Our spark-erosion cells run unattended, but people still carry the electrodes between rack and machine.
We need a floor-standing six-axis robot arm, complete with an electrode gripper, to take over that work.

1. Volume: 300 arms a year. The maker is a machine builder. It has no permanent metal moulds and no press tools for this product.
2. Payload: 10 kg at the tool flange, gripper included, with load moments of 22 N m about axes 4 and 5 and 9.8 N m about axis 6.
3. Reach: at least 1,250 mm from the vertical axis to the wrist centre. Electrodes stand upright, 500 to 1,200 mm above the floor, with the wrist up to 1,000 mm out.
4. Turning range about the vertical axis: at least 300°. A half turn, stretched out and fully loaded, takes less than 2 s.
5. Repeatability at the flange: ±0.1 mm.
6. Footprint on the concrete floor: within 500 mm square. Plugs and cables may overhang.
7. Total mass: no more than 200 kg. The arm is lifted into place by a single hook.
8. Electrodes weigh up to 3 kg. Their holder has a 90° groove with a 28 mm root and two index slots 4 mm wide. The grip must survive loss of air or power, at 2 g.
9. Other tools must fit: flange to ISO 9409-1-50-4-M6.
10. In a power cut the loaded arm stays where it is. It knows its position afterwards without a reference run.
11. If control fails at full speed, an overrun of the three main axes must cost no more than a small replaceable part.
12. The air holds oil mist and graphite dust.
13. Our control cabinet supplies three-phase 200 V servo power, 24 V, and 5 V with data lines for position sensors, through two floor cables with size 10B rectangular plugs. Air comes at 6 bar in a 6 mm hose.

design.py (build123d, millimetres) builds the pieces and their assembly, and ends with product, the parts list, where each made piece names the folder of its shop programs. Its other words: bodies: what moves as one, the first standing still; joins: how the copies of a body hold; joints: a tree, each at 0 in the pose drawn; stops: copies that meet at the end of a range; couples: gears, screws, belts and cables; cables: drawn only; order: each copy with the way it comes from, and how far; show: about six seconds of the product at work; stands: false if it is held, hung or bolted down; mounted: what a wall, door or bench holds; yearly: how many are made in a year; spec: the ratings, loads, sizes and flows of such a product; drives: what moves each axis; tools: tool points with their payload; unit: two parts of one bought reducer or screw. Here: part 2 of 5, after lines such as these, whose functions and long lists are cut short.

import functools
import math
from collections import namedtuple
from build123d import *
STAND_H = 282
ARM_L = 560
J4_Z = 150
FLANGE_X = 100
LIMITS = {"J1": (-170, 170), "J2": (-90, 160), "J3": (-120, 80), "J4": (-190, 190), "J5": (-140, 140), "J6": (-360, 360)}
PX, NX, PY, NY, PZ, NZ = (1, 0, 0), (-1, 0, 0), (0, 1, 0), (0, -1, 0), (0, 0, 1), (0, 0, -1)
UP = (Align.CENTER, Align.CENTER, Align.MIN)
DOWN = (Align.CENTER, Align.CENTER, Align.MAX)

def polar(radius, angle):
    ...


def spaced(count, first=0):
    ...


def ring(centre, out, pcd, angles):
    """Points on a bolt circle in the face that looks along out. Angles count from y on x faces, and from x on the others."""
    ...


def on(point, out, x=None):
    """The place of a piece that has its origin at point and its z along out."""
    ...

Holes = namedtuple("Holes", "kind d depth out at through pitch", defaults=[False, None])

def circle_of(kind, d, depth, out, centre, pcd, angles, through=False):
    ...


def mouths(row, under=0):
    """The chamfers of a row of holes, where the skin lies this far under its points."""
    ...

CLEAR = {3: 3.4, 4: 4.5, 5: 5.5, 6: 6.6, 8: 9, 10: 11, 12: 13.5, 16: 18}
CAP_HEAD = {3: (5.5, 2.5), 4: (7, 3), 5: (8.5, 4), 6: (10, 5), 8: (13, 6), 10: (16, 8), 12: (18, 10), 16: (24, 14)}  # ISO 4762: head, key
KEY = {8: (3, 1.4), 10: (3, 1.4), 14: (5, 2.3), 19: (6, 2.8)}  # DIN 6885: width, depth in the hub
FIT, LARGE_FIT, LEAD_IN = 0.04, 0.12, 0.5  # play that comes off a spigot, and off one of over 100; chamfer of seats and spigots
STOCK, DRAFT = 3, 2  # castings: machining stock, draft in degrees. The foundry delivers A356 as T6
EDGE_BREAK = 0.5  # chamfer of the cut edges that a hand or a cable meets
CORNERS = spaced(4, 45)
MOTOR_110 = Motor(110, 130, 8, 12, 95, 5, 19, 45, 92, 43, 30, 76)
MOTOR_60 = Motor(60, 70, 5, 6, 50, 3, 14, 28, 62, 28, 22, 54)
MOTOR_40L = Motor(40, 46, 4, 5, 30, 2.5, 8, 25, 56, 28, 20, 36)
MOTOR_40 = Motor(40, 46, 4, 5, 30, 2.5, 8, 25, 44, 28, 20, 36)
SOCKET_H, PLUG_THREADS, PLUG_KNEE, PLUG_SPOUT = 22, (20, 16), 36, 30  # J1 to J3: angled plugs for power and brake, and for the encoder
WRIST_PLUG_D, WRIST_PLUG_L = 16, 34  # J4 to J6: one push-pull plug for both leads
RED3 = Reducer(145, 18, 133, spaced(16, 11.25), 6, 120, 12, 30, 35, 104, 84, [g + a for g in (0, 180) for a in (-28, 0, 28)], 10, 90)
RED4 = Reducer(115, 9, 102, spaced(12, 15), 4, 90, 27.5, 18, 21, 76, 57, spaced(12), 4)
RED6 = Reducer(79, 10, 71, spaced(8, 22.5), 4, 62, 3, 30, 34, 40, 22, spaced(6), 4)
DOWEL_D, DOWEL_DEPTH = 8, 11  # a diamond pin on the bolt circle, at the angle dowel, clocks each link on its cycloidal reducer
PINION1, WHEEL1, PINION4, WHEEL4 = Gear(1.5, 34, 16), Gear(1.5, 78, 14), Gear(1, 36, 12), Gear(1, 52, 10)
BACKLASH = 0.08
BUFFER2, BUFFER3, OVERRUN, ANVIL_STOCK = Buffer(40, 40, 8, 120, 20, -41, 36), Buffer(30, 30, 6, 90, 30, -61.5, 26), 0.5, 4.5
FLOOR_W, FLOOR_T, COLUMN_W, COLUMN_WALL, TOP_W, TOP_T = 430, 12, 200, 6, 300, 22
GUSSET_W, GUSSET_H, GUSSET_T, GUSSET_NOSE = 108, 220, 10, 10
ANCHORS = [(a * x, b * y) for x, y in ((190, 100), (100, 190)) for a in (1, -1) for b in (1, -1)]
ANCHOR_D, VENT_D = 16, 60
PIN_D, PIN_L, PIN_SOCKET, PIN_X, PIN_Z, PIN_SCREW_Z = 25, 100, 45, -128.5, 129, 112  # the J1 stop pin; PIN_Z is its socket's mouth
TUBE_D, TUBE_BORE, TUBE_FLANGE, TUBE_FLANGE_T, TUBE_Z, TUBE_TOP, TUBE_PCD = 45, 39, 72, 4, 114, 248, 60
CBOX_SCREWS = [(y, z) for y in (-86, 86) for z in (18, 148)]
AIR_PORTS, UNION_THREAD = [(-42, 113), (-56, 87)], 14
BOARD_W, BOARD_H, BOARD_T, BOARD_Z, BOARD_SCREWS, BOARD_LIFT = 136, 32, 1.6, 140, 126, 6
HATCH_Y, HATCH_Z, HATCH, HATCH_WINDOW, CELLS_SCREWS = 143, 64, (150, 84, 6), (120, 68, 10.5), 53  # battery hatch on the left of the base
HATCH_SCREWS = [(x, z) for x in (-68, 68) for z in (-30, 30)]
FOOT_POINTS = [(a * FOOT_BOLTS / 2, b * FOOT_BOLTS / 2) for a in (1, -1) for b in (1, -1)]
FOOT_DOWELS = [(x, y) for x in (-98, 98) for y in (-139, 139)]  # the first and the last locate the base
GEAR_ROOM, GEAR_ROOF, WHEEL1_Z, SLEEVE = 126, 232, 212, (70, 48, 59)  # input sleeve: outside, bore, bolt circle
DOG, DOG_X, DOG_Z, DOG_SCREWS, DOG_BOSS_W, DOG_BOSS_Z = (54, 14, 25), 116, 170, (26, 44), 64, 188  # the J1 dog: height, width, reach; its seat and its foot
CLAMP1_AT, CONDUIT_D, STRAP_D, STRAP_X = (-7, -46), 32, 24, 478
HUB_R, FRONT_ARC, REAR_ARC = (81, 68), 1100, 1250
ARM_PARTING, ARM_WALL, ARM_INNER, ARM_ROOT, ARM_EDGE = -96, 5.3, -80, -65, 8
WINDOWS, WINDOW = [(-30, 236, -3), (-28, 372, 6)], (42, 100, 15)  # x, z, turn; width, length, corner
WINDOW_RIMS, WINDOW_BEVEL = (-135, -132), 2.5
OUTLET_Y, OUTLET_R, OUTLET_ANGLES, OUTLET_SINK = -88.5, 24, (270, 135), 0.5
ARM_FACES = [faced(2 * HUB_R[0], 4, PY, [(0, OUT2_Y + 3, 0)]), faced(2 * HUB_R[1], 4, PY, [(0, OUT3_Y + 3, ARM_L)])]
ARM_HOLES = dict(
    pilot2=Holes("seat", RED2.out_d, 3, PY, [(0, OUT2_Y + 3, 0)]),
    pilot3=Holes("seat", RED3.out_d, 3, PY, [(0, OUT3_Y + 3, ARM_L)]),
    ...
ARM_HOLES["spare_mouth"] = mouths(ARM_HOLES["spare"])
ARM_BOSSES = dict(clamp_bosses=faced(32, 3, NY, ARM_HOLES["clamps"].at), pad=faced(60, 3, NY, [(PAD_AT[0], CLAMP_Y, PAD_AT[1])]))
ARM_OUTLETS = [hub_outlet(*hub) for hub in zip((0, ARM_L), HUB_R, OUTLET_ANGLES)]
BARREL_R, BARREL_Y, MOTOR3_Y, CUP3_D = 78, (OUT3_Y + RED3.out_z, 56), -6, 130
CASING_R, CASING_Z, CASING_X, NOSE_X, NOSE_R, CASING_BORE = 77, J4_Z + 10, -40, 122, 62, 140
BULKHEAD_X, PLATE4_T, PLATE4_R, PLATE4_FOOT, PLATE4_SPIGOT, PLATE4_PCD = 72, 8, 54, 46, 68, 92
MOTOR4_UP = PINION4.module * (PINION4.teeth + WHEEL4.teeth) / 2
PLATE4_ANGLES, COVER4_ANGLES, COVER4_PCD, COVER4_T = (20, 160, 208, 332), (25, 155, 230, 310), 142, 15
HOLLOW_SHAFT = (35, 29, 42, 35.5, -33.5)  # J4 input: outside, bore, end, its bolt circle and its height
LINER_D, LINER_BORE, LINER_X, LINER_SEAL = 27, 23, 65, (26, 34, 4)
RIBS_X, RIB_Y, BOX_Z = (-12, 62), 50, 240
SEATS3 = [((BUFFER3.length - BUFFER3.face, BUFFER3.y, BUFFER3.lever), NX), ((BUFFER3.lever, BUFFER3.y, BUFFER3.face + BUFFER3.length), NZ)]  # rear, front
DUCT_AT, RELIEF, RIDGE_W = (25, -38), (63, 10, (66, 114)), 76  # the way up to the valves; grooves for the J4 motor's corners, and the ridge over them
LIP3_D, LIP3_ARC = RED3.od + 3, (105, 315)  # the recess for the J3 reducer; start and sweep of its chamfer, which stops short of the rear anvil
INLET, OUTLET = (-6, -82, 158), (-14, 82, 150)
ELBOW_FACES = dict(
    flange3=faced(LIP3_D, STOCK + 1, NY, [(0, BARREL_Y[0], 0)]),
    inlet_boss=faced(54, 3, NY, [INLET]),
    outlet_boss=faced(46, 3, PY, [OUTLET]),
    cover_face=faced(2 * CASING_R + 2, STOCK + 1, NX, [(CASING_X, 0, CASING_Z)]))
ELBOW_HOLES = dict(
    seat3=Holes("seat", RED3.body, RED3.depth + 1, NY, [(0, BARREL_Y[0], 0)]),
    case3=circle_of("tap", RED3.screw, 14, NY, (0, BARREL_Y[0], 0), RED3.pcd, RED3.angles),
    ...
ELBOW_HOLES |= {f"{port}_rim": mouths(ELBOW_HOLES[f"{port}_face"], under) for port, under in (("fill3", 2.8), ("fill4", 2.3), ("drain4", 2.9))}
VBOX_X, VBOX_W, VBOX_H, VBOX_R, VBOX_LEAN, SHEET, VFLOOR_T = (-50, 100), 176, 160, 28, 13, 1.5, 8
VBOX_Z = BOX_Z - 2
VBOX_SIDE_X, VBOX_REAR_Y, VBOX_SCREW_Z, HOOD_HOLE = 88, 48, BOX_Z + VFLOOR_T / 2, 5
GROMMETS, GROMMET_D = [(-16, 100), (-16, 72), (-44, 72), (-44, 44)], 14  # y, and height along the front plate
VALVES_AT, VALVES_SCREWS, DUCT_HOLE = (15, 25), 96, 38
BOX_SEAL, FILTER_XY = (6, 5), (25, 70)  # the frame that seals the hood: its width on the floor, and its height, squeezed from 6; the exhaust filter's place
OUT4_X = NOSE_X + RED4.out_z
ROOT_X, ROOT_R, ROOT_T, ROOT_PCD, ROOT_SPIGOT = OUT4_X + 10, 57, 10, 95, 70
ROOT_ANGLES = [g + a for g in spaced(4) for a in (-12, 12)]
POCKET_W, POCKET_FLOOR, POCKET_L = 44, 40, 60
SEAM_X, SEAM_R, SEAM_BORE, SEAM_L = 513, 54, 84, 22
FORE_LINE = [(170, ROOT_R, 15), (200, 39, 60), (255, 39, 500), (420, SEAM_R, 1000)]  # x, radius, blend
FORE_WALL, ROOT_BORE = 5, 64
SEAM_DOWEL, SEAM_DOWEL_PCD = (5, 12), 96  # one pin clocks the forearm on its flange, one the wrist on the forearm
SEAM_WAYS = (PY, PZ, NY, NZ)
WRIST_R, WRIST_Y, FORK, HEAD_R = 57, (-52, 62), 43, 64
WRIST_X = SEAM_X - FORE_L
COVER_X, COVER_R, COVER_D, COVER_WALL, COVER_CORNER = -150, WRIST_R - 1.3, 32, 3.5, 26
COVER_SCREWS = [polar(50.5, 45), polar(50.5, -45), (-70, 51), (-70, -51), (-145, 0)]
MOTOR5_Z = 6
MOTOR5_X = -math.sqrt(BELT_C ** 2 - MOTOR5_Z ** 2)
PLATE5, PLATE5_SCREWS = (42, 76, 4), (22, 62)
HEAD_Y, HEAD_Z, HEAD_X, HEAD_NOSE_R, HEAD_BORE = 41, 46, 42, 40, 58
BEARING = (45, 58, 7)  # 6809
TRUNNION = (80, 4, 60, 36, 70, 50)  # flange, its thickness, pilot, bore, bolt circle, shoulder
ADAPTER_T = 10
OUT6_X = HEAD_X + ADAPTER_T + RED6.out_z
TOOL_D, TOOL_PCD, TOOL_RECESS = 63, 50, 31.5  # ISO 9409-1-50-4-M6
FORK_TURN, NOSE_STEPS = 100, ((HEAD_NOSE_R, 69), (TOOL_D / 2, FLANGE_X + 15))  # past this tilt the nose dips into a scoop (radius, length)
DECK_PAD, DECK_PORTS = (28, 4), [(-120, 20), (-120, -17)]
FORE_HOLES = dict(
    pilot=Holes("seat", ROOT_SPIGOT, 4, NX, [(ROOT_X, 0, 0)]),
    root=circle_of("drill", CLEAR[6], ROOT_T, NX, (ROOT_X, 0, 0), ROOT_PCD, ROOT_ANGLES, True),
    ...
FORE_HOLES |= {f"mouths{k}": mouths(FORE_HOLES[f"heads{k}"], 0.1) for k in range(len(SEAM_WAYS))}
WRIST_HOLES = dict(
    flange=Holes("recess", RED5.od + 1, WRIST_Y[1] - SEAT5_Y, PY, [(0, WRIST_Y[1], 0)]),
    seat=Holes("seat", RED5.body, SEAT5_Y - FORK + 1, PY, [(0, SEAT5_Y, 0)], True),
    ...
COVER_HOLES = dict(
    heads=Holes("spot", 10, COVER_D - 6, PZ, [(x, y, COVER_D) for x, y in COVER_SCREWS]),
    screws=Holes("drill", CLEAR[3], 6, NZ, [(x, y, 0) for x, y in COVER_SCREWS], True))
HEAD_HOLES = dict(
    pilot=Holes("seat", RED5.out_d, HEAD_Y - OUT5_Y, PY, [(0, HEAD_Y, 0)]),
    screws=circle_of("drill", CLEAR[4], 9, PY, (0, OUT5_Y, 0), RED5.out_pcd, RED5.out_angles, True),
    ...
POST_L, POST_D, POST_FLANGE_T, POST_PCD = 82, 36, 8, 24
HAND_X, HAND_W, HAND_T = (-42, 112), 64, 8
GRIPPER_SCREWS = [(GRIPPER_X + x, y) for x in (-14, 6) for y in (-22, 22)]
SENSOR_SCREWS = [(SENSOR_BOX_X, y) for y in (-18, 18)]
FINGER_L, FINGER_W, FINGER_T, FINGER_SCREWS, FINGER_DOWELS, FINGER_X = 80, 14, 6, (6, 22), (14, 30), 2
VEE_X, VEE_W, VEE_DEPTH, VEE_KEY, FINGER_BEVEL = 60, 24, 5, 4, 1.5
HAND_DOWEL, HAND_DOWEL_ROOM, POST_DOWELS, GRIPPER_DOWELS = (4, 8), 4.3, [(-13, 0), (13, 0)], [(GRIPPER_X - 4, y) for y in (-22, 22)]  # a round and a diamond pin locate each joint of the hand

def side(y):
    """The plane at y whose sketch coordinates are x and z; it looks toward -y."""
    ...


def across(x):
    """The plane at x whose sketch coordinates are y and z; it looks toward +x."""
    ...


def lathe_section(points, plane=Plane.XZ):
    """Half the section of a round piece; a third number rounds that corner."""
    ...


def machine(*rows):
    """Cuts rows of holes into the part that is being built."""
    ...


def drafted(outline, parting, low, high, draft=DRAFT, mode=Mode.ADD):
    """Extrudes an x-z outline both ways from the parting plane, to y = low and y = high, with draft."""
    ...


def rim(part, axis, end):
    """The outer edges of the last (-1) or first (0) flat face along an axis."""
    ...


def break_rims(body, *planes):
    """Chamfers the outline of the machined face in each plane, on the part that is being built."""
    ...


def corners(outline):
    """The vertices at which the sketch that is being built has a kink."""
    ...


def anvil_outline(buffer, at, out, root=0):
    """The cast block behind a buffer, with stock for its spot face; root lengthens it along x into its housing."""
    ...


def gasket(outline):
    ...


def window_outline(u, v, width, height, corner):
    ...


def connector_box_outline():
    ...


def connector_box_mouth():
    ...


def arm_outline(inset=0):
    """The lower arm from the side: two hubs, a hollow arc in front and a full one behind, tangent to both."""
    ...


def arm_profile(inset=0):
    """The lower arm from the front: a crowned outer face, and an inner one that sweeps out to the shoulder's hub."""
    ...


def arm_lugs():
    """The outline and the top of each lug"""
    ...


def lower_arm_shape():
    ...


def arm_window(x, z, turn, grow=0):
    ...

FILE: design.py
@functools.cache
def lower_arm_room():
    with BuildSketch() as plan:
        add(arm_outline(ARM_WALL + 1))
        with Locations((0, 0)):
            Circle(HUB_R[0], mode=Mode.SUBTRACT)
        with Locations((0, ARM_L)):
            Circle(HUB_R[1], mode=Mode.SUBTRACT)
        fillet(corners(plan), 8)
    with BuildPart() as room:
        extrude(side(-40) * plan.sketch, amount=110)
        extrude(arm_profile(ARM_WALL), amount=300, dir=PX, mode=Mode.INTERSECT)
        for outline, _ in arm_lugs():  # a pillar from wall to wall behind each lug
            with Locations(on((outline.center().X, ARM_PARTING, outline.center().Y), PY)):
                Cylinder(round(0.4 * math.sqrt(outline.area)), 160, mode=Mode.SUBTRACT)
        for row in (ARM_HOLES["clamps"], ARM_HOLES["spare"]):  # bosses behind the threads
            with Locations(*[on(p, row.out) for p in row.at]):
                Cone(row.d / 2 + 5, row.d / 2 + 9, row.depth + 12, align=DOWN, mode=Mode.SUBTRACT)
        for window, y in zip(WINDOWS, WINDOW_RIMS):
            drafted(arm_window(*window), ARM_PARTING, y, -45)
            for amount, taper in ((-WINDOW_BEVEL - 2, 45), (30, DRAFT)):  # the bevelled rim
                extrude(side(y) * arm_window(*window, WINDOW_BEVEL), amount=amount, taper=taper)
    return room.part


@functools.cache
def lower_arm_faced():
    with BuildPart() as arm:
        add(lower_arm_shape())
        add(lower_arm_room(), mode=Mode.SUBTRACT)
        machine(*ARM_FACES, *ARM_BOSSES.values())
    return arm.part


def milled_faces(part, *rows):
    """The faces that rows of faced() leave."""
    return [part.faces().filter_by(GeomType.PLANE).sort_by_distance(Vector(p) - Vector(row.out) * row.depth)[0] for row in rows for p in row.at]


def make_lower_arm():
    with BuildPart() as arm:
        add(lower_arm_faced())
        chamfer([edge for face in milled_faces(arm.part, *ARM_FACES, *ARM_BOSSES.values()) for edge in face.edges()], EDGE_BREAK)
        machine(*ARM_HOLES.values(), *ARM_OUTLETS[0], *ARM_OUTLETS[1], *[mouths(thread, OUTLET_SINK) for thread, _ in ARM_OUTLETS])
    return arm.part


@functools.cache
def elbow_shape():
    right, left = BARREL_Y[0] - STOCK, BARREL_Y[1]
    with BuildSketch() as web:  # from the J3 barrel up into the J4 casing
        Circle(BARREL_R - 12)
        with BuildLine():
            Polyline((CASING_X + 4, 20), (CASING_X + 4, J4_Z), (102, J4_Z), (102, 100))
            RadiusArc((102, 100), (74, 20), -110)
            Polyline((74, 20), (50, -30), (CASING_X + 4, 20))
        make_face()
        fillet(corners(web), 6)
    with BuildPart() as neck:
        drafted(web.sketch, 0, right, 30)
        fillet(rim(neck, Axis.Y, -1), 4)
    with BuildPart() as elbow:
        for x, radius, z in ((CASING_X - STOCK, CASING_R, CASING_Z), (88, CASING_R, CASING_Z), (NOSE_X - 10, NOSE_R + 2, J4_Z), (NOSE_X + STOCK, NOSE_R, J4_Z)):
            with BuildSketch(across(x)):
                with Locations(Location((0, z), -90)):
                    Circle(radius)
        loft(ruled=True)
        add(neck.part)
        cup, seat_r = CUP3_D / 2, RED3.body / 2 - STOCK
        with Locations(on((0, 0, 0), PY)):
            add(revolve(lathe_section([(0, right), (BARREL_R - 1.5, right), (BARREL_R, 0), (BARREL_R - 2, left, 8), (0, left)]), Axis.Z, mode=Mode.PRIVATE))
            for points in ([(0, MOTOR3_Y + STOCK), (cup, MOTOR3_Y + STOCK, 4), (cup + 3, left + 1), (0, left + 1)], [(0, right), (seat_r, right), (seat_r - 1, right + RED3.depth + 1, 3), (0, right + RED3.depth + 1)]):
                add(revolve(lathe_section(points), Axis.Z, mode=Mode.PRIVATE), mode=Mode.SUBTRACT)
        for x in RIBS_X:  # saddles for the valve box
            drafted(window_outline(x, BOX_Z - 18, 22, 46, 4), 0, -RIB_Y - 9, RIB_Y + 9, 1.5)
        drafted(window_outline(DUCT_AT[0], BOX_Z - 18.5, RIBS_X[1] - RIBS_X[0], 45, 4), 0, -RIB_Y - 10, 4, 1.5)  # carries the duct up to the box's floor
        drafted(window_outline((CASING_X + BULKHEAD_X + 8) / 2, BOX_Z - 12, BULKHEAD_X - CASING_X + 4, 21, 4), 0, -RIDGE_W / 2, RIDGE_W / 2, 1.5)
        for (at, out), root in zip(SEATS3, (0, -8)):
            drafted(anvil_outline(BUFFER3, at, out, root), 0, ARM_INNER + 4, 20)
        for (x, y, z), radius in ((INLET, 24), (OUTLET, 20)):  # bosses for the conduit and the gland
            with Locations(on((x, math.copysign(66, y), z), PY if y > 0 else NY)):
                Cone(radius + 3, radius, abs(y) + 2 - 66, align=UP)
    return elbow.part


@functools.cache
def elbow_room():
    with BuildPart() as room:
        with BuildSketch(across(CASING_X - STOCK)) as bore:
            with Locations((0, CASING_Z)):
                Circle(CASING_BORE / 2)
                with Locations(*[polar(RELIEF[0], angle) for angle in RELIEF[2]]):
                    Circle(RELIEF[1])
            with Locations(*[p[1:] for p in ELBOW_HOLES["cover"].at]):
                Circle(5.5, mode=Mode.SUBTRACT)
            fillet(corners(bore), 3)
        extrude(amount=BULKHEAD_X - CASING_X + 1)
        with Locations(on((BULKHEAD_X - 4, 0, J4_Z), PX)):
            add(revolve(lathe_section([(0, 0), (PLATE4_SPIGOT / 2 - STOCK, 0), (PLATE4_SPIGOT / 2 - STOCK, 32), (RED4.body / 2 - STOCK, 32, 3), (RED4.body / 2 - STOCK, 57), (0, 57)]), Axis.Z, mode=Mode.PRIVATE))
        with Locations(on((BULKHEAD_X - 4, 0, J4_Z + MOTOR4_UP), PX)):  # room for the pinion
            add(revolve(lathe_section([(0, 0), (22, 0), (22, 27, 4), (0, 27)]), Axis.Z, mode=Mode.PRIVATE))
    return room.part


def motor_plate_outline(grow=0):
    """The J4 motor plate, about the J4 axis; grown, it is the plate's seat in the elbow."""
    with BuildSketch() as outline:
        Circle(PLATE4_R + grow)
        split(bisect_by=side(-PLATE4_FOOT - grow), keep=Keep.BOTTOM)
        with Locations((0, MOTOR4_UP - 6)):
            RectangleRounded(MOTOR_60.frame + 2 * grow, MOTOR_60.frame + 12 + 2 * grow, 9.5 + grow)
        fillet(corners(outline), 12 - grow)
    return outline.sketch


def make_elbow_housing():
    with BuildPart() as elbow:
        add(elbow_shape())
        add(elbow_room(), mode=Mode.SUBTRACT)
        split(bisect_by=across(NOSE_X), keep=Keep.BOTTOM)
        split(bisect_by=Plane.XY.offset(BOX_Z), keep=Keep.BOTTOM)
        extrude(Plane((BULKHEAD_X, 0, J4_Z), x_dir=PY, z_dir=PX) * motor_plate_outline(1), amount=-4, mode=Mode.SUBTRACT)
        machine(*ELBOW_FACES.values())
        break_rims(elbow, across(NOSE_X), across(CASING_X), side(INLET[1]), side(OUTLET[1]), Plane.XY.offset(BOX_Z))
        lip = lathe_section([(LIP3_D / 2 - 1, -1 - EDGE_BREAK), (LIP3_D / 2 + 1 + EDGE_BREAK, 1), (LIP3_D / 2 - 1, 1)])
        with Locations(on((0, BARREL_Y[0] - STOCK, 0), NY) * Rot(0, 0, LIP3_ARC[0])):
            add(revolve(lip, Axis.Z, LIP3_ARC[1], mode=Mode.PRIVATE), mode=Mode.SUBTRACT)
        machine(*ELBOW_HOLES.values())
    return elbow.part


@functools.cache
def forearm_shape():
    with BuildPart() as tube:
        revolve(lathe_section([(ROOT_X - 8, 0), (ROOT_X - 2, ROOT_R), *FORE_LINE, (SEAM_X + 2, SEAM_R), (SEAM_X + 8, 0)]), Axis.X)
    return tube.part


@functools.cache
def forearm_room():
    neck, mouth = ROOT_BORE / 2, SEAM_BORE / 2 - STOCK
    with BuildPart() as room:
        revolve(lathe_section([(ROOT_X - 10, 0), (ROOT_X - 10, neck), (FORE_LINE[1][0], neck, 400), *[(x, r - FORE_WALL, 400) for x, r, _ in FORE_LINE[2:]], (STRAP_X - 32, SEAM_R - FORE_WALL, 10), (STRAP_X - 12, mouth, 10), (SEAM_X + 10, mouth), (SEAM_X + 10, 0)]), Axis.X)
    return room.part


def screw_pocket(grow=0):
    return window_outline(ROOT_X + ROOT_T + POCKET_L / 2, 0, POCKET_L + 2 * grow, POCKET_W + 2 * grow, 6.5 + grow)


def screw_pocket_room():
    """The pocket on top of the forearm, with the chamfer where its walls meet the skin."""
    with BuildPart() as skin:
        add(forearm_shape())
        extrude(Plane.XY.offset(POCKET_FLOOR / 2) * screw_pocket(), amount=ROOT_R, mode=Mode.SUBTRACT)
        chamfer(skin.edges(Select.NEW), EDGE_BREAK)
    with BuildPart() as room:
        extrude(Plane.XY.offset(POCKET_FLOOR) * screw_pocket(2), amount=20)
        add(skin.part, mode=Mode.SUBTRACT)
    return room.part


def make_forearm():
    with BuildPart() as forearm:
        add(forearm_shape())
        add(forearm_room(), mode=Mode.SUBTRACT)
        split(bisect_by=across(ROOT_X))
        split(bisect_by=across(SEAM_X), keep=Keep.BOTTOM)
        break_rims(forearm, across(ROOT_X), across(SEAM_X))
        with Locations(*[Rot(angle, 0, 0) for angle in spaced(len(SEAM_WAYS))]):
            add(screw_pocket_room(), mode=Mode.SUBTRACT)
        machine(*FORE_HOLES.values())
    return forearm.part


def wrist_outline(rear, radius, corner=0):
    """Round about the wrist centre, square at the rear."""
    with BuildSketch() as outline:
        with BuildLine():
            Polyline((0, radius), (rear, radius), (rear, -radius), (0, -radius))
            ThreePointArc((0, -radius), (radius, 0), (0, radius))
        make_face()
        if corner:
            fillet(outline.vertices().group_by(Axis.X)[0], corner)
    return outline.sketch


def head_sweep(gap, half_width):
    """All that the head and its nose pass through between the limits of J5, and a gap round it."""
    with BuildPart() as sweep:
        with BuildSketch(side(0)):
            Circle(HEAD_R + 1 + gap)
            with Locations(Rot(0, 0, FORK_TURN), Rot(0, 0, -FORK_TURN)):
                Rectangle(100, 2 * (HEAD_NOSE_R + gap), align=(Align.MIN, Align.CENTER))
        extrude(amount=half_width, both=True)
        for limit in LIMITS["J5"]:
            for radius, length in NOSE_STEPS:
                with Locations(Rot(0, limit, 0) * on((0, 0, 0), PX)):
                    Cylinder(radius + gap, length + gap, align=UP)
                    Box(2 * (radius + gap), 45, length + gap, align=(Align.CENTER, Align.MIN if limit > 0 else Align.MAX, Align.MIN))
    return sweep.part


@functools.cache
def wrist_shape():
    tail, spigot = WRIST_X - SEAM_L - 2, SEAM_BORE / 2 + STOCK
    with BuildPart() as wrist:
        drafted(wrist_outline(tail - 20, WRIST_R), 0, WRIST_Y[0] - 2, WRIST_Y[1] + 2, 1.2)
        flare = [(tail - 4, 0), (tail, spigot), (WRIST_X - 3, spigot), (WRIST_X - 2, SEAM_R), (WRIST_X + 8, SEAM_R, 12), (COVER_X - 4, 74, 40), (COVER_X + 22, 90), (70, 90), (70, 0)]
        revolve(lathe_section(flare), Axis.X, mode=Mode.INTERSECT)
        (x, left), (_, right), (length, height) = *DECK_PORTS, DECK_PAD
        drafted(window_outline(x, WRIST_R - 1, length, 2 * height + 2, 3), 0, right - length / 2, left + length / 2, 1.5)
    return wrist.part


@functools.cache
def wrist_fork():
    return head_sweep(2, FORK)


def wrist_windows():
    """The J5 motor's way in on the left, and the J6 cable's way out on the right."""
    return window_outline(MOTOR5_X - 2, MOTOR5_Z, 52, 48, 6), window_outline(MOTOR5_X + 5, 20, 56, 44, 12)


@functools.cache
def wrist_room():
    tail, wall = WRIST_X - SEAM_L - 8, 6.5
    with BuildPart() as room:
        with Locations((tail / 2, sum(WRIST_Y) / 2, 0)):
            Box(-tail, WRIST_Y[1] - WRIST_Y[0] - 2 * wall, 2 * (WRIST_R - wall))
        add(head_sweep(7.5, 2 * FORK), mode=Mode.SUBTRACT)
        revolve(lathe_section([(tail, 0), (tail, 32), (WRIST_X - 1, 32, 8), (WRIST_X + 9, 45), (COVER_X - 1, 67, 30), (COVER_X + 24, 82), (0, 82), (0, 0)]), Axis.X, mode=Mode.INTERSECT)
        left, right = wrist_windows()
        extrude(side(WRIST_Y[1] - wall - 1) * left, amount=-35, taper=DRAFT)
        extrude(side(WRIST_Y[0] + wall + 0.5) * right, amount=35, taper=DRAFT)
    return room.part


def make_wrist_body():
    spigot = (SEAM_BORE - FIT) / 2
    with BuildPart() as wrist:
        add(wrist_shape())
        add([wrist_fork(), wrist_room()], mode=Mode.SUBTRACT)
        split(bisect_by=side(WRIST_Y[1]))
        split(bisect_by=side(WRIST_Y[0]), keep=Keep.BOTTOM)
        tail = WRIST_X - SEAM_L
        revolve(lathe_section([(tail - 10, 0), (tail, 0), (tail, spigot - LEAD_IN), (tail + LEAD_IN, spigot), (WRIST_X, spigot), (WRIST_X, 60), (tail - 10, 60)]), Axis.X, mode=Mode.SUBTRACT)
        machine(*WRIST_HOLES.values())
    return wrist.part


@functools.cache
def wrist_cover_room():
    with BuildPart() as room:
        extrude(Plane.XY.offset(-2) * wrist_outline(COVER_X + COVER_WALL, COVER_R - COVER_WALL, COVER_CORNER - COVER_WALL), amount=COVER_D + 2 - COVER_WALL, taper=6)
        fillet(rim(room, Axis.Z, -1), 10)
        with Locations(*[(x, y, -2) for x, y in COVER_SCREWS]):
            Cone(8, 9.5, COVER_D, align=UP, mode=Mode.SUBTRACT)
    return room.part


@functools.cache
def wrist_cover_shape():
    with BuildPart() as cover:
        extrude(Plane.XY.offset(-2) * wrist_outline(COVER_X, COVER_R, COVER_CORNER), amount=COVER_D + 2, taper=6)
        fillet(rim(cover, Axis.Z, -1), 12)
    return cover.part


def make_wrist_cover():
    with BuildPart() as cover:
        add(wrist_cover_shape())
        add(wrist_cover_room(), mode=Mode.SUBTRACT)
        split(bisect_by=Plane.XY)
        machine(*COVER_HOLES.values())
    return cover.part


def head_outline(inset, front):
    with BuildSketch() as outline:
        Circle(HEAD_R - inset)
        Rectangle(HEAD_R, 2 * HEAD_R, align=(Align.MIN, Align.CENTER))
        with Locations((front, 0)):
            Rectangle(3 * HEAD_R, 2 * (HEAD_Z - inset), align=(Align.MAX, Align.CENTER), mode=Mode.INTERSECT)
        fillet([v for v in corners(outline) if v.X < 0], 20 - inset)
        fillet(outline.vertices().group_by(Axis.X)[-1], 12)
    return outline.sketch


@functools.cache
def head_shape():
    with BuildPart() as head:
        drafted(head_outline(0, HEAD_X + 25), 0, 1 - HEAD_Y, HEAD_Y - 1, 1.5)
        fillet(rim(head, Axis.Y, 0) + rim(head, Axis.Y, -1), 8)
        for way in (PY, NY):
            with Locations(on(Vector(way) * (HEAD_Y - 8), way)):
                Cone(36, 34.5, 10, align=UP)
        revolve(lathe_section([(-70, 0), (-70, 64), (10, 64), (HEAD_X - 2, HEAD_NOSE_R + 0.5), (HEAD_X + 2, HEAD_NOSE_R - 0.5), (HEAD_X + 6, 0)]), Axis.X, mode=Mode.INTERSECT)
    return head.part


@functools.cache
def head_room():
    with BuildPart() as room:
        extrude(side(28) * head_outline(5, 24), amount=60)
        fillet(rim(room, Axis.Y, 0) + rim(room, Axis.Y, -1), 5)
        revolve(lathe_section([(-70, 0), (-70, 56), (8, 56), (30, 38), (30, 0)]), Axis.X, mode=Mode.INTERSECT)
        with Locations(on((20, 0, 0), PX)):
            Cylinder(HEAD_BORE / 2 - STOCK, 30, align=UP)
    return room.part


def make_wrist_head():
    with BuildPart() as head:
        add(head_shape())
        add(head_room(), mode=Mode.SUBTRACT)
        split(bisect_by=side(HEAD_Y))
        split(bisect_by=side(-HEAD_Y), keep=Keep.BOTTOM)
        split(bisect_by=across(HEAD_X), keep=Keep.BOTTOM)
        machine(*HEAD_HOLES.values())
    return head.part


# ================================================================ pedestal (welded steel)
def floor_plate_outline():
    with BuildSketch() as outline:
        RectangleRounded(FLOOR_W, FLOOR_W, 3)
        with Locations(*ANCHORS):
            Circle(CLEAR[ANCHOR_D] / 2, mode=Mode.SUBTRACT)
    return outline.sketch


def make_floor_plate():
    with BuildPart() as plate:
        extrude(floor_plate_outline(), amount=FLOOR_T)
        break_rims(plate, Plane.XY, Plane.XY.offset(FLOOR_T))
    return plate.part


def make_column():
    with BuildPart() as column:
        with BuildSketch():
            RectangleRounded(COLUMN_W, COLUMN_W, 2 * COLUMN_WALL)
            RectangleRounded(COLUMN_W - 2 * COLUMN_WALL, COLUMN_W - 2 * COLUMN_WALL, COLUMN_WALL, mode=Mode.SUBTRACT)
        extrude(amount=STAND_H - FLOOR_T - TOP_T)
    return column.part


def make_gusset():
    with BuildPart() as gusset:
        with BuildSketch():
            Polygon((GUSSET_NOSE, 0), (GUSSET_W, 0), (GUSSET_W, GUSSET_NOSE), (GUSSET_NOSE, GUSSET_H), (0, GUSSET_H), (0, GUSSET_NOSE), align=None)
        extrude(amount=GUSSET_T)
    return gusset.part


# The seat of the base is faced flat to 0.1 and drilled after welding.
TOP_HOLES = dict(bolts=Holes("tap", 16, TOP_T, PZ, [(x, y, TOP_T) for x, y in FOOT_POINTS], True),
                 dowels=Holes("ream", DOWEL_D, 12, PZ, [(x, y, TOP_T) for x, y in FOOT_DOWELS[::3]]),
                 mouths=Holes("mouth", 16, EDGE_BREAK, NZ, [(x, y, 0) for x, y in FOOT_POINTS]))


def top_plate_outline():
    with BuildSketch() as outline:
        RectangleRounded(TOP_W, TOP_W, 20)
        Circle(VENT_D / 2, mode=Mode.SUBTRACT)
    return outline.sketch


def make_top_plate():
    with BuildPart() as plate:
        extrude(top_plate_outline(), amount=TOP_T)
        chamfer(plate.edges().filter_by(Plane.XY), EDGE_BREAK)
        machine(*TOP_HOLES.values())
    return plate.part


# ================================================================ valve box (in the elbow's frame)
VBOX_FRONT = Plane((VBOX_X[1], 0, VBOX_Z), x_dir=PY, z_dir=(math.cos(math.radians(VBOX_LEAN)), 0, -math.sin(math.radians(VBOX_LEAN))))
VBOX_INSIDE = VBOX_W - 2 * SHEET
VFLOOR_HOLES = dict(
    sides=Holes("tap", 4, 9, PY, [(VBOX_SIDE_X, VBOX_INSIDE / 2, VFLOOR_T / 2)]),
    sides_right=Holes("tap", 4, 9, NY, [(VBOX_SIDE_X, -VBOX_INSIDE / 2, VFLOOR_T / 2)]),
    rear=Holes("tap", 4, 9, NX, [(VBOX_X[0] + SHEET, s * VBOX_REAR_Y, VFLOOR_T / 2) for s in (1, -1)]),
    valves=Holes("tap", 4, VFLOOR_T, PZ, [(VALVES_AT[0] + s * VALVES_SCREWS / 2, VALVES_AT[1], VFLOOR_T) for s in (1, -1)], True),
    filter=Holes("tap", 10, VFLOOR_T, NZ, [(*FILTER_XY, 0)], True, 1),
    screws=Holes("drill", CLEAR[6], VFLOOR_T, PZ, [(x, y, VFLOOR_T) for x, y, z in ELBOW_HOLES["box"].at], True))


def arch_outline(width, height, radius):
    with BuildSketch() as arch:
        Rectangle(width, height, align=(Align.CENTER, Align.MIN))
        fillet(arch.vertices().group_by(Axis.Y)[-1], radius)
    return arch.sketch


def box_floor_outline():
    with BuildSketch() as outline:
        add(window_outline(sum(VBOX_X) / 2 - 0.5, 0, VBOX_X[1] - VBOX_X[0] - 2 * SHEET - 1, VBOX_INSIDE, 5))
        with Locations(DUCT_AT):
            Circle(DUCT_HOLE / 2, mode=Mode.SUBTRACT)
    return outline.sketch


def make_box_floor():  # goes onto the elbow with flange sealant
    with BuildPart() as floor:
        extrude(box_floor_outline(), amount=VFLOOR_T)
        machine(*VFLOOR_HOLES.values())
    return floor.part


def make_box_hood():
    rear = Plane((VBOX_X[0], 0, VBOX_Z), x_dir=PY, z_dir=PX)
    with BuildPart() as hood:
        extrude(rear * arch_outline(VBOX_W, VBOX_H, VBOX_R), amount=220)
        extrude(rear * arch_outline(VBOX_INSIDE, VBOX_H - SHEET, VBOX_R - SHEET), amount=220, mode=Mode.SUBTRACT)
        split(bisect_by=VBOX_FRONT, keep=Keep.BOTTOM)
        machine(Holes("drill", HOOD_HOLE, VBOX_W, PY, [(VBOX_SIDE_X, VBOX_W / 2, VBOX_SCREW_Z)], True))
    return hood.part


def make_box_rear():
    with BuildPart() as plate:
        extrude(arch_outline(VBOX_INSIDE, VBOX_H - SHEET, VBOX_R - SHEET), amount=SHEET)
        machine(Holes("drill", HOOD_HOLE, SHEET, PZ, [(s * VBOX_REAR_Y, VBOX_SCREW_Z - VBOX_Z, SHEET) for s in (1, -1)], True))
    return plate.part


def make_box_front():
    with BuildPart() as plate:
        extrude(arch_outline(VBOX_INSIDE, (VBOX_H - SHEET - 0.5) / math.cos(math.radians(VBOX_LEAN)), VBOX_R - 1), amount=SHEET)
        machine(Holes("drill", GROMMET_D, SHEET, PZ, [(y, up, SHEET) for y, up in GROMMETS], True))
    return plate.part


def make_box_gasket():
    """A frame of sponge rubber, glued into the hood's foot. It spans the gap between the floor and the leaning front."""
    width, height = BOX_SEAL
    with BuildPart() as frame:
        with Locations((VBOX_X[0] + SHEET, 0, BOX_Z + VFLOOR_T)):
            Box(160, VBOX_INSIDE, height, align=(Align.MIN, Align.CENTER, Align.MIN))
        split(bisect_by=VBOX_FRONT.offset(-SHEET), keep=Keep.BOTTOM)
        opening = window_outline(sum(VBOX_X) / 2 - 0.5, 0, VBOX_X[1] - VBOX_X[0] - 2 * SHEET - 1 - 2 * width, VBOX_INSIDE - 2 * width, 3)
        extrude(Plane.XY.offset(BOX_Z) * opening, amount=VFLOOR_T + 2 * height, mode=Mode.SUBTRACT)
    return frame.part


# ================================================================ turned and milled pieces (axis z)
def spigot(d, root, tip):
    """The corners of a spigot that goes into a seat of diameter d, from its shoulder to its chamfered tip."""
    r = (d - FIT) / 2
    return [(r, root), (r, tip - math.copysign(LEAD_IN, tip - root)), (r - LEAD_IN, tip)]


def socket(d, mouth, floor):
    """The corners of a seat of diameter d, from its chamfered mouth to its floor."""
    return [(d / 2 + LEAD_IN, mouth), (d / 2, mouth + math.copysign(LEAD_IN, floor - mouth)), (d / 2, floor)]


def turned(section, *holes):
    with BuildPart() as piece:
        revolve(lathe_section(section), Axis.Z)
        machine(*holes)
    return piece.part


TUBE_L, TUBE_NECK = TUBE_TOP - TUBE_Z, 4  # above the flange's seat; below it, inside the O-ring
TUBE_NOSE, TUBE_NOSE_L, TUBE_MOUTH = 41.6, 4, 0.8  # lead-in for the DIN 3760 seal, and the chamfer inside it
TUBE_TRACK = (TUBE_L - 22, TUBE_L - TUBE_NOSE_L)  # hardened and plunge-ground under the seal's lip
TRACK_STEP = 0.2  # up from a ground seal track to the turned shank
TUBE_SECTION = [(TUBE_BORE / 2 + 1.5, -TUBE_NECK), (TUBE_D / 2 - LEAD_IN, -TUBE_NECK), (TUBE_D / 2, LEAD_IN - TUBE_NECK), (TUBE_D / 2, 0), *spigot(TUBE_FLANGE, TUBE_FLANGE_T, 0)[::-1],
                (TUBE_D / 2 + TRACK_STEP, TUBE_FLANGE_T), (TUBE_D / 2 + TRACK_STEP, TUBE_TRACK[0] - 1), (TUBE_D / 2, TUBE_TRACK[0]), (TUBE_D / 2, TUBE_TRACK[1]),
                (TUBE_NOSE / 2, TUBE_L), (TUBE_BORE / 2 + TUBE_MOUTH, TUBE_L), (TUBE_BORE / 2, TUBE_L - TUBE_MOUTH), (TUBE_BORE / 2, 1.5 - TUBE_NECK)]
TUBE_HOLES = [circle_of("drill", CLEAR[4], TUBE_FLANGE_T, NZ, (0, 0, 0), TUBE_PCD, CORNERS, True)]


def make_cable_tube():
    return turned(TUBE_SECTION, *TUBE_HOLES)


def gear_outline(gear):
    """Involute teeth of 20 degrees, one of them on +x."""
    pitch = gear.module * gear.teeth / 2
    base, root, tip = pitch * math.cos(math.radians(20)), pitch - 1.25 * gear.module, pitch + gear.module

    def half(r):  # half the tooth's angle at radius r
        involute = lambda a: math.tan(a) - a
        return math.degrees((math.pi * gear.module / 2 - BACKLASH) / (2 * pitch) + involute(math.radians(20)) - involute(math.acos(min(base / r, 1))))
    with BuildSketch() as outline:
        with BuildLine():
            for a in spaced(gear.teeth):
                flanks = [[polar(r, a + s * half(r)) for r in (root, pitch, tip)] for s in (-1, 1)]
                ThreePointArc(*flanks[0])
                Line(flanks[0][2], flanks[1][2])
                ThreePointArc(*flanks[1][::-1])
                Line(flanks[1][0], polar(root, a + 360 / gear.teeth - half(root)))
        make_face()
    return outline.sketch


def tip_radius(gear):
    return gear.module * (gear.teeth / 2 + 1)


def wheel_section(gear, pilot, bore, dish):
    """A gear blank with a pilot recess below; dish is the depth of the recess for the screw heads."""
    top = [(pilot / 2 + 10, gear.width), (pilot / 2 + 10, gear.width - dish)] if dish else []
    return [(tip_radius(gear), 0), (tip_radius(gear), gear.width), *top, (bore / 2, gear.width - dish), (bore / 2, 2), *socket(pilot, 0, 2)[::-1]]


WHEEL1_DISH = 6
WHEEL1_SECTION, WHEEL4_SECTION = wheel_section(WHEEL1, *SLEEVE[:2], WHEEL1_DISH), wheel_section(WHEEL4, HOLLOW_SHAFT[2], HOLLOW_SHAFT[1], 0)
WHEEL1_HOLES = [circle_of("drill", CLEAR[5], WHEEL1.width - WHEEL1_DISH - 2, NZ, (0, 0, 2), SLEEVE[2], spaced(6), True)]
WHEEL4_HOLES = [circle_of("drill", CLEAR[3], WHEEL4.width - 2, NZ, (0, 0, 2), HOLLOW_SHAFT[3], spaced(6), True)]


def wheel(gear, section, holes):
    with BuildPart() as piece:
        extrude(gear_outline(gear), amount=gear.width)
        revolve(lathe_section([(0, 0), (0, gear.width), *section[2:]]), Axis.Z, mode=Mode.SUBTRACT)
        machine(*holes)
    return piece.part


def make_centre_gear():
    return wheel(WHEEL1, WHEEL1_SECTION, WHEEL1_HOLES)


def make_j4_wheel():
    return wheel(WHEEL4, WHEEL4_SECTION, WHEEL4_HOLES)


def keyed_bore(shaft, low, high):
    """Cuts a bore with a keyway on +x, DIN 6885, into the part that is being built."""
    width, depth = KEY[shaft]
    with Locations((0, 0, low)):
        Cylinder(shaft / 2, high - low, align=UP, mode=Mode.SUBTRACT)
        Box(shaft / 2 + depth, width, high - low, align=(Align.MIN, Align.CENTER, Align.MIN), mode=Mode.SUBTRACT)


Hub = namedtuple("Hub", "d length screw start")  # a pinion's hub, its set screw, and its distance from the motor's flange

HUB1, HUB4 = Hub(36, 16, 5, 15), Hub(26, 10, 4, 5.5)


def set_screw_hole(hub, motor):
    return Holes("tap", hub.screw, (hub.d - motor.shaft) / 2 + 1, NX, [(-hub.d / 2, 0, hub.length / 2 - 0.5)], True)


def pinion(gear, hub, motor):
    with BuildPart() as piece:
        Cylinder(hub.d / 2, hub.length, align=UP)
        extrude(Plane.XY.offset(hub.length) * gear_outline(gear), amount=gear.width)
        machine(Holes("seat", motor.shaft, hub.length + gear.width, NZ, [(0, 0, 0)], True), set_screw_hole(hub, motor))
        keyed_bore(motor.shaft, 0, hub.length + gear.width)
    return piece.part


def make_j1_pinion():
    return pinion(PINION1, HUB1, MOTOR_110)


def make_j4_pinion():
    return pinion(PINION4, HUB4, MOTOR_60)


PLATE4_SPIGOT_H = 2.5
PLATE4_HOLES = dict(
    seat=Holes("seat", MOTOR_60.spigot, PLATE4_T, PZ, [(0, MOTOR4_UP, PLATE4_T)], True),
    ring=Holes("recess", MOTOR_60.spigot + 4, 1.2, NZ, [(0, MOTOR4_UP, 0)]),
    seal_way=Holes("recess", LINER_SEAL[1] + 8, PLATE4_SPIGOT_H, PZ, [(0, 0, PLATE4_T + PLATE4_SPIGOT_H)]),
    seal=Holes("seat", LINER_SEAL[1], LINER_SEAL[2], PZ, [(0, 0, PLATE4_T)]),
    way=Holes("recess", LINER_D, PLATE4_T - LINER_SEAL[2], PZ, [(0, 0, PLATE4_T - LINER_SEAL[2])], True),
    motor=circle_of("tap", MOTOR_60.screw, PLATE4_T, NZ, (0, MOTOR4_UP, 0), MOTOR_60.pcd, CORNERS, True),
    screws=circle_of("drill", CLEAR[5], PLATE4_T, PZ, (0, 0, PLATE4_T), PLATE4_PCD, PLATE4_ANGLES, True))
PLATE4_FLAT = 14  # the spigot ends this far above the axis, clear of the motor's screws


def plate_spigot_outline():
    with BuildSketch() as outline:
        Circle((PLATE4_SPIGOT - FIT) / 2)
        with Locations((0, PLATE4_FLAT)):
            Rectangle(PLATE4_SPIGOT, PLATE4_SPIGOT, align=(Align.CENTER, Align.MIN), mode=Mode.SUBTRACT)
        fillet(corners(outline), 3)
    return outline.sketch


def make_j4_motor_plate():
    with BuildPart() as plate:
        extrude(motor_plate_outline(), amount=PLATE4_T)
        extrude(Plane.XY.offset(PLATE4_T) * plate_spigot_outline(), amount=PLATE4_SPIGOT_H)
        chamfer(rim(plate, Axis.Z, -1), LEAD_IN)
        machine(*PLATE4_HOLES.values())
    return plate.part


FLANGE4_T, FLANGE4_WEB = ROOT_X - OUT4_X, 7
FLANGE4_SECTION = [(ROOT_R - 0.5, -6), (ROOT_R, -5.5), (ROOT_R, FLANGE4_T), *spigot(ROOT_SPIGOT, FLANGE4_T, FLANGE4_T + 3), *socket(LINER_D, FLANGE4_T + 3, 2.5), (LINER_D / 2 + 0.5, 2), (19, 2), (19, 0), *socket(RED4.out_d, -2, 0)[::-1], (RED4.body / 2 + 6.5, -2), (RED4.body / 2 + 6.5, -6)]
FLANGE4_HOLES = [circle_of("spot", 8, FLANGE4_T + 3 - FLANGE4_WEB, PZ, (0, 0, FLANGE4_T + 3), RED4.out_pcd, RED4.out_angles),
                 circle_of("drill", CLEAR[4], FLANGE4_WEB, PZ, (0, 0, FLANGE4_WEB), RED4.out_pcd, RED4.out_angles, True),
                 circle_of("tap", 6, FLANGE4_T + 2, PZ, (0, 0, FLANGE4_T), ROOT_PCD, ROOT_ANGLES, True),
                 circle_of("ream", SEAM_DOWEL[0], 5, PZ, (0, 0, FLANGE4_T), SEAM_DOWEL_PCD, CORNERS[:1])]


def make_j4_flange():
    return turned(FLANGE4_SECTION, *FLANGE4_HOLES)


LINER_L = ROOT_X + 3 - LINER_X  # under the collar
LINER_COLLAR_D, LINER_COLLAR_T = 34, 2  # it seats on the J4 flange, and so holds the track true to the seal
LINER_END = LINER_L + LINER_COLLAR_T
LINER_TRACK = 12  # from the free end: hardened and plunge-ground under the seal's lip
LINER_SECTION = [(LINER_BORE / 2 + 0.5, 0), (LINER_SEAL[0] / 2 - 0.6, 0), (LINER_SEAL[0] / 2, 1.5), (LINER_SEAL[0] / 2, LINER_TRACK), (LINER_SEAL[0] / 2 + TRACK_STEP, LINER_TRACK + 1), (LINER_SEAL[0] / 2 + TRACK_STEP, LINER_L - 12),
                 ((LINER_D - FIT) / 2, LINER_L - 11), ((LINER_D - FIT) / 2, LINER_L), (LINER_COLLAR_D / 2, LINER_L), (LINER_COLLAR_D / 2, LINER_END),
                 (LINER_BORE / 2 + 0.7, LINER_END), (LINER_BORE / 2, LINER_END - 0.7), (LINER_BORE / 2, 0.5)]


def make_j4_liner():
    return turned(LINER_SECTION)


COVER4_WALL, COVER4_PORT, COVER4_SPARE = 4, (-12, -14), (20, 0)  # the air union, and a plugged thread for a hose clip
COVER4_SECTION = [(CASING_R, 0), (CASING_R, COVER4_T - 1.5), (CASING_R - 1.5, COVER4_T), (0, COVER4_T), (0, COVER4_T - COVER4_WALL), (CASING_BORE / 2 - 5, COVER4_T - COVER4_WALL), (CASING_BORE / 2 - 5, 0)]
COVER4_HOLES = [circle_of("spot", 7.5, 2.5, PZ, (0, 0, COVER4_T), COVER4_PCD, COVER4_ANGLES),
                circle_of("drill", 4.3, COVER4_T - 2.5, PZ, (0, 0, COVER4_T - 2.5), COVER4_PCD, COVER4_ANGLES, True),
                Holes("tap", UNION_THREAD, COVER4_WALL, PZ, [(*COVER4_PORT, COVER4_T)], True, 1),
                Holes("tap", 5, COVER4_WALL, PZ, [(*COVER4_SPARE, COVER4_T)], True)]


def make_elbow_cover():
    return turned(COVER4_SECTION, *COVER4_HOLES)


PLATE5_HOLES = circle_of("tap", MOTOR_40L.screw, PLATE5[2], PZ, (0, 0, PLATE5[2]), MOTOR_40L.pcd, CORNERS, True)


def j5_plate_outline():
    with BuildSketch() as outline:
        RectangleRounded(*PLATE5[:2], 6)
        Circle(MOTOR_40L.spigot / 2 + 0.2, mode=Mode.SUBTRACT)
        with GridLocations(*PLATE5_SCREWS, 2, 2):  # slots, to slacken the belt and to tighten it
            SlotCenterToCenter(8, CLEAR[4], mode=Mode.SUBTRACT)
    return outline.sketch


def make_j5_motor_plate():
    with BuildPart() as plate:
        extrude(j5_plate_outline(), amount=PLATE5[2])
        machine(PLATE5_HOLES)
    return plate.part


TRUNNION_STEP = -WRIST_Y[0] - HEAD_Y  # from the flange's seat to the shoulder for the bearing's inner ring
TRUNNION_SECTION = [(TRUNNION[3] / 2 + 2, -TRUNNION[1]), (TRUNNION[0] / 2, -TRUNNION[1]), (TRUNNION[0] / 2, 0), *spigot(TRUNNION[2], 0, TRUNNION_STEP - 2), (TRUNNION[5] / 2, TRUNNION_STEP - 2), (TRUNNION[5] / 2, TRUNNION_STEP),
                    (BEARING[0] / 2 + 0.005, TRUNNION_STEP), (BEARING[0] / 2 + 0.005, TRUNNION_STEP + BEARING[2] - LEAD_IN),
                    (BEARING[0] / 2 - LEAD_IN, TRUNNION_STEP + BEARING[2]), (TRUNNION[3] / 2, TRUNNION_STEP + BEARING[2]), (TRUNNION[3] / 2, 2 - TRUNNION[1])]
TRUNNION_HOLES = [circle_of("drill", CLEAR[4], TRUNNION[1], NZ, (0, 0, -TRUNNION[1]), TRUNNION[4], CORNERS, True),
                  circle_of("tap", 4, TRUNNION[1], NZ, (0, 0, -TRUNNION[1]), TRUNNION[4], spaced(2), True)]  # to jack it out


def make_trunnion():
    return turned(TRUNNION_SECTION, *TRUNNION_HOLES)


ADAPTER_SPIGOT, RING_ROOM = 3, 1.2  # O-rings of 1.5 lie under the reducer and round the motor's spigot
ADAPTER_FLOOR = ADAPTER_T - RED6.depth - RING_ROOM
ADAPTER_SECTION = [*spigot(HEAD_BORE, 0, -ADAPTER_SPIGOT)[::-1], (HEAD_NOSE_R, 0), (HEAD_NOSE_R, ADAPTER_T), *socket(RED6.body, ADAPTER_T, ADAPTER_FLOOR),
                   *socket(MOTOR_40.spigot, RING_ROOM - ADAPTER_SPIGOT, ADAPTER_FLOOR)[::-1], (MOTOR_40.spigot / 2 + 2, RING_ROOM - ADAPTER_SPIGOT), (MOTOR_40.spigot / 2 + 2, -ADAPTER_SPIGOT)]
ADAPTER_HOLES = [circle_of("drill", CLEAR[4], ADAPTER_T, NZ, (0, 0, 0), RED6.pcd, RED6.angles, True),
                 circle_of("tap", MOTOR_40.screw, ADAPTER_T - 1, NZ, (0, 0, -ADAPTER_SPIGOT), MOTOR_40.pcd, CORNERS, True)]


def make_j6_motor_plate():
    return turned(ADAPTER_SECTION, *ADAPTER_HOLES)


TOOL_T, TOOL_WEB = FLANGE_X - OUT6_X, 3.5  # the web shuts the bore through which the J6 draw screw goes in; over the screws' heads, the recess is free for a spigot of 6
TOOL_SECTION = [(TOOL_D / 2, -2), (TOOL_D / 2, TOOL_T - LEAD_IN), (TOOL_D / 2 - LEAD_IN, TOOL_T), *socket(TOOL_RECESS, TOOL_T, TOOL_WEB), (0, TOOL_WEB), (0, 0), *socket(RED6.out_d, -2, 0)[::-1]]
TOOL_HOLES = [circle_of("drill", CLEAR[4], TOOL_WEB, PZ, (0, 0, TOOL_WEB), RED6.out_pcd, RED6.out_angles, True),
              circle_of("tap", 6, TOOL_T + 2, PZ, (0, 0, TOOL_T), TOOL_PCD, CORNERS, True),
              circle_of("ream", 6, 7, PZ, (0, 0, TOOL_T), TOOL_PCD, [0])]


def make_tool_flange():  # ISO 9409-1-50-4-M6
    return turned(TOOL_SECTION, *TOOL_HOLES)


POST_SECTION = [(6, -3), *spigot(TOOL_RECESS, 0, -3)[::-1], (TOOL_D / 2, 0), (TOOL_D / 2, POST_FLANGE_T), (POST_D / 2 + 1, POST_FLANGE_T), (POST_D / 2, POST_FLANGE_T + 1), (POST_D / 2, POST_L), (6, POST_L)]
POST_HOLES = [circle_of("drill", CLEAR[6], POST_FLANGE_T, NZ, (0, 0, 0), TOOL_PCD, CORNERS, True),
              circle_of("ream", 6.1, POST_FLANGE_T, NZ, (0, 0, 0), TOOL_PCD, [0], True),
              circle_of("tap", 5, 10, PZ, (0, 0, POST_L), POST_PCD, CORNERS),
              Holes("ream", HAND_DOWEL[0], HAND_DOWEL_ROOM, PZ, [(x, y, POST_L) for x, y in POST_DOWELS])]


def make_gripper_post():
    return turned(POST_SECTION, *POST_HOLES)


HAND_HOLES = [Holes("drill", CLEAR[5], HAND_T, NZ, ring((0, 0, 0), NZ, POST_PCD, CORNERS) + [(x, y, 0) for x, y in GRIPPER_SCREWS + SENSOR_SCREWS], True),
              Holes("ream", HAND_DOWEL[0], HAND_DOWEL[1] / 2, NZ, [(x, y, 0) for x, y in POST_DOWELS + GRIPPER_DOWELS])]  # blind, so that no pin can drop into the machine


def gripper_plate_outline():
    return window_outline(sum(HAND_X) / 2, 0, HAND_X[1] - HAND_X[0], HAND_W, 8)


def make_gripper_plate():
    with BuildPart() as plate:
        extrude(gripper_plate_outline(), amount=HAND_T)
        machine(*HAND_HOLES)
    return plate.part


FINGER_HOLES = [Holes("drill", CLEAR[5], FINGER_T, PZ, [(x, 0, FINGER_T) for x in FINGER_SCREWS], True),
                Holes("ream", HAND_DOWEL[0], FINGER_T, PZ, [(x, 0, FINGER_T) for x in FINGER_DOWELS], True)]


def finger_outline():
    """The vee on its inner edge centres the holder, and the key in the vee's root stops it from turning."""
    half, key = FINGER_W / 2, (VEE_KEY - 0.1) / 2
    root = VEE_DEPTH * (1 - VEE_KEY / VEE_W) - half
    vee = [(VEE_X - VEE_W / 2, -half, 2), (VEE_X - key, root, 1.2), (VEE_X - key, 0.2 - half, 1.7), (VEE_X + key, 0.2 - half, 1.7), (VEE_X + key, root, 1.2), (VEE_X + VEE_W / 2, -half, 2)]
    return lathe_section([(0, -half, 2), *vee, (FINGER_L, -half, 2), (FINGER_L, 1, 2), (FINGER_L - 16, half, 5), (0, half, 2)], Plane.XY)


def make_finger():
    with BuildPart() as finger:
        extrude(finger_outline(), amount=FINGER_T)
        chamfer(rim(finger, Axis.Z, 0) + rim(finger, Axis.Z, -1), FINGER_BEVEL)
        machine(*FINGER_HOLES)
    return finger.part


HATCH_HOLES = [Holes("drill", CLEAR[5], HATCH[2], PZ, [(x, y, HATCH[2]) for x, y in HATCH_SCREWS], True),
               Holes("tap", 4, HATCH[2], NZ, [(s * CELLS_SCREWS / 2, 0, 0) for s in (1, -1)], True)]


def hatch_outline():
    return window_outline(0, 0, *HATCH[:2], 6)


def make_battery_hatch():  # carries the battery case on its inside
    with BuildPart() as hatch:
        extrude(hatch_outline(), amount=HATCH[2])
        machine(*HATCH_HOLES)
    return hatch.part


def gasket_outline(outer, inner, screws, d):
    with BuildSketch() as outline:
        add(outer)
        add(inner, mode=Mode.SUBTRACT)
        with Locations(*screws):
            Circle(CLEAR[d] / 2, mode=Mode.SUBTRACT)
    return outline.sketch


def lobed(opening, screws, radius):
    """An opening that leaves a lobe round each screw."""
    with BuildSketch() as outline:
        add(opening)
        with Locations(*screws):
            Circle(radius, mode=Mode.SUBTRACT)
        fillet(corners(outline), 2)
    return outline.sketch


def disc(radius):
    with BuildSketch() as outline:
        Circle(radius)
    return outline.sketch


def make_hatch_gasket():
    return gasket(gasket_outline(hatch_outline(), window_outline(0, 0, *HATCH_WINDOW), HATCH_SCREWS, 5))


def make_connector_gasket():
    return gasket(gasket_outline(connector_box_outline(), connector_box_mouth(), CBOX_SCREWS, 5))


def make_elbow_gasket():
    screws = [p[:2] for p in COVER4_HOLES[0].at]
    return gasket(gasket_outline(disc(CASING_R), lobed(disc(CASING_BORE / 2), screws, 5.5), screws, 4))


def make_wrist_gasket():
    opening = wrist_outline(COVER_X + COVER_WALL, COVER_R - COVER_WALL, COVER_CORNER - COVER_WALL)
    return gasket(gasket_outline(wrist_outline(COVER_X, COVER_R, COVER_CORNER), lobed(opening, COVER_SCREWS, 5), COVER_SCREWS, 3))


DOG_HOLES = dict(heads=Holes("spot", 10.5, 5, PZ, [(x, 0, DOG[2]) for x in DOG_SCREWS]),
                 screws=Holes("drill", CLEAR[6], DOG[2] - 5, PZ, [(x, 0, DOG[2] - 5) for x in DOG_SCREWS], True))


def make_stop_dog():  # drawn flat bar, a snug fit in the turret's slot
    with BuildPart() as dog:
        Box(*DOG, align=(Align.MIN, Align.CENTER, Align.MIN))
        machine(*DOG_HOLES.values())
    return dog.part


PIN_SECTION = [(0, 0), *spigot(PIN_D, PIN_L / 2, 0)[:0:-1], *spigot(PIN_D, PIN_L / 2, PIN_L)[1:], (0, PIN_L)]


def make_stop_pin():  # left soft, so that it bends
    return turned(PIN_SECTION)


def make_backup_board():
    with BuildPart() as board:
        Box(BOARD_W, BOARD_H, BOARD_T, align=UP)
        with GridLocations(BOARD_SCREWS, 0, 2, 1):
            Hole(1.6)
    return board.part


# ================================================================ bought parts and units
def rod(d, low, high, mode=Mode.ADD):
    with Locations((0, 0, low)):
        Cylinder(d / 2, high - low, align=UP, mode=mode)


def hexagon(flats, low, high, mode=Mode.ADD):
    with BuildSketch(Plane.XY.offset(low)) as outline:
        RegularPolygon(flats / 2, 6, major_radius=False)
    extrude(outline.sketch, amount=high - low, mode=mode)


def block(x, y, length, width, corner, low, high, mode=Mode.ADD):
    extrude(Plane.XY.offset(low) * window_outline(x, y, length, width, corner), amount=high - low, mode=mode)


@functools.cache
def make_cap_screw(d, length):  # ISO 4762
    head, key = CAP_HEAD[d]
    with BuildPart() as screw:
        revolve(lathe_section([(0, -length), (d / 2 - 0.4, -length), (d / 2, 0.4 - length), (d / 2, 0), (head / 2, 0), (head / 2, 0.9 * d), (head / 2 - 0.1 * d, d), (0, d)]), Axis.Z)
        hexagon(key, 0.45 * d, d, Mode.SUBTRACT)
    return screw.part


@functools.cache
def make_set_screw(d, length):  # ISO 4026
    with BuildPart() as screw:
        rod(d, -length, 0)
        hexagon(d / 2, -0.4 * length, 0, Mode.SUBTRACT)
    return screw.part


def make_ring(bore, outside, height):
    """A washer, spacer or bearing ring."""
    with BuildPart() as piece:
        rod(outside, 0, height)
        Hole(bore / 2)
    return piece.part


def make_pin(d, length):
    with BuildPart() as pin:
        rod(d, 0, length)
        chamfer(pin.edges().filter_by(GeomType.CIRCLE), d / 12)
    return pin.part


def make_anchor_nut():  # ISO 4032 M16
    with BuildPart() as nut:
        hexagon(24, 0, 14.8)
        Hole(ANCHOR_D / 2)
    return nut.part


def make_o_ring(bore, cord):
    with BuildPart() as seal:
        Torus((bore + cord) / 2, cord / 2)
    return seal.part


def make_shaft_seal(shaft, seat, width):  # DIN 3760 A
    bore, outside, wall = shaft / 2, seat / 2, width / 4
    return turned([(outside, 0), (outside, width), (bore + 0.75 * wall, width), (bore, wall), (bore + wall / 2, 0.5), (bore + 1.5 * wall, 0.5), (bore + 1.5 * wall, width - wall), (outside - wall, width - wall), (outside - wall, 0)])


def make_diamond_pin(d, length):
    """Its head bears only across the line to the round pin, which runs along x."""
    with BuildPart() as pin:
        add(make_pin(d, length))
        rod(d + 0.02, d / 6, length / 2)  # the shank is ground to p6, and pressed in
        with Locations(*[Rot(0, 0, a) * Pos(0.32 * d, 0, length / 2) for a in (30, 150, 210, 330)]):
            Box(d, 2 * d, length, align=(Align.MIN, Align.CENTER, Align.MIN), mode=Mode.SUBTRACT)
    return pin.part


def make_buffer(b):
    return turned([(0, -2 * b.stud), (b.stud / 2, -2 * b.stud), (b.stud / 2, 0), (b.d / 2, 0), (b.d / 2, b.length, 3), (0, b.length)])


def motor_section(m):
    """The body behind the flange: square, with its corners cut away for the screws."""
    with BuildSketch() as section:
        Rectangle(m.frame, m.frame)
        flats = m.pcd - CAP_HEAD[m.screw][0] - 2
        Rectangle(flats, flats, rotation=45, mode=Mode.INTERSECT)
        fillet(section.vertices(), m.frame / 20)
    return section.sketch


def motor_sockets(m):
    """The sockets' mouths, on the motor's +x side: one for power and brake and one for the encoder, or on a small motor one for all."""
    if m.frame > 60:
        return (m.frame / 2 + SOCKET_H, 0, -m.stack - m.frame / 5), (m.cap_d / 2 + SOCKET_H, 0, -m.stack - m.brake - m.cap / 2)
    return [(m.frame / 2 + 6, 0, 5 - m.stack)]


def motor_socket(m, k):
    with Locations(on(motor_sockets(m)[k], PX)):
        Cylinder(PLUG_THREADS[k] / 2 + 2.5, SOCKET_H + 4, align=DOWN)
        with Locations((0, 0, 5 - SOCKET_H)):
            Box(26, 26, 9, align=DOWN)
        Cylinder(PLUG_THREADS[k] / 2, 10, align=DOWN, mode=Mode.SUBTRACT)


def keyed_nose(play=0):
    """What goes into a push-pull socket."""
    with BuildPart() as nose:
        Cylinder(6 + play, 5 + play, align=DOWN)
        Box(7 + play, 2 + 2 * play, 5 + play, align=(Align.MIN, Align.CENTER, Align.MAX))
    return nose.part


def make_motor_stator(m):
    """Flange, housing and winding. The flange's face is z = 0, and the shaft points to +z."""
    with BuildPart() as stator:
        with BuildSketch():
            Rectangle(m.frame, m.frame)
            Circle(m.pcd / 2 + m.screw, mode=Mode.INTERSECT)
            with PolarLocations(m.pcd / 2, 4, 45):
                Circle(CLEAR[m.screw] / 2, mode=Mode.SUBTRACT)
        extrude(amount=-m.flange)
        extrude(motor_section(m), amount=-m.stack)
        rod(m.spigot - FIT, 0, m.spigot_h)
        rod(0.55 * m.frame + 1, 3 - m.stack, -m.flange, Mode.SUBTRACT)
        Hole(m.shaft / 2 + 0.03)
        if m.frame <= 60:
            with Locations(on(motor_sockets(m)[0], PX)):
                Cylinder(WRIST_PLUG_D / 2, 6, align=DOWN)
                add(keyed_nose(0.15), mode=Mode.SUBTRACT)
    return stator.part
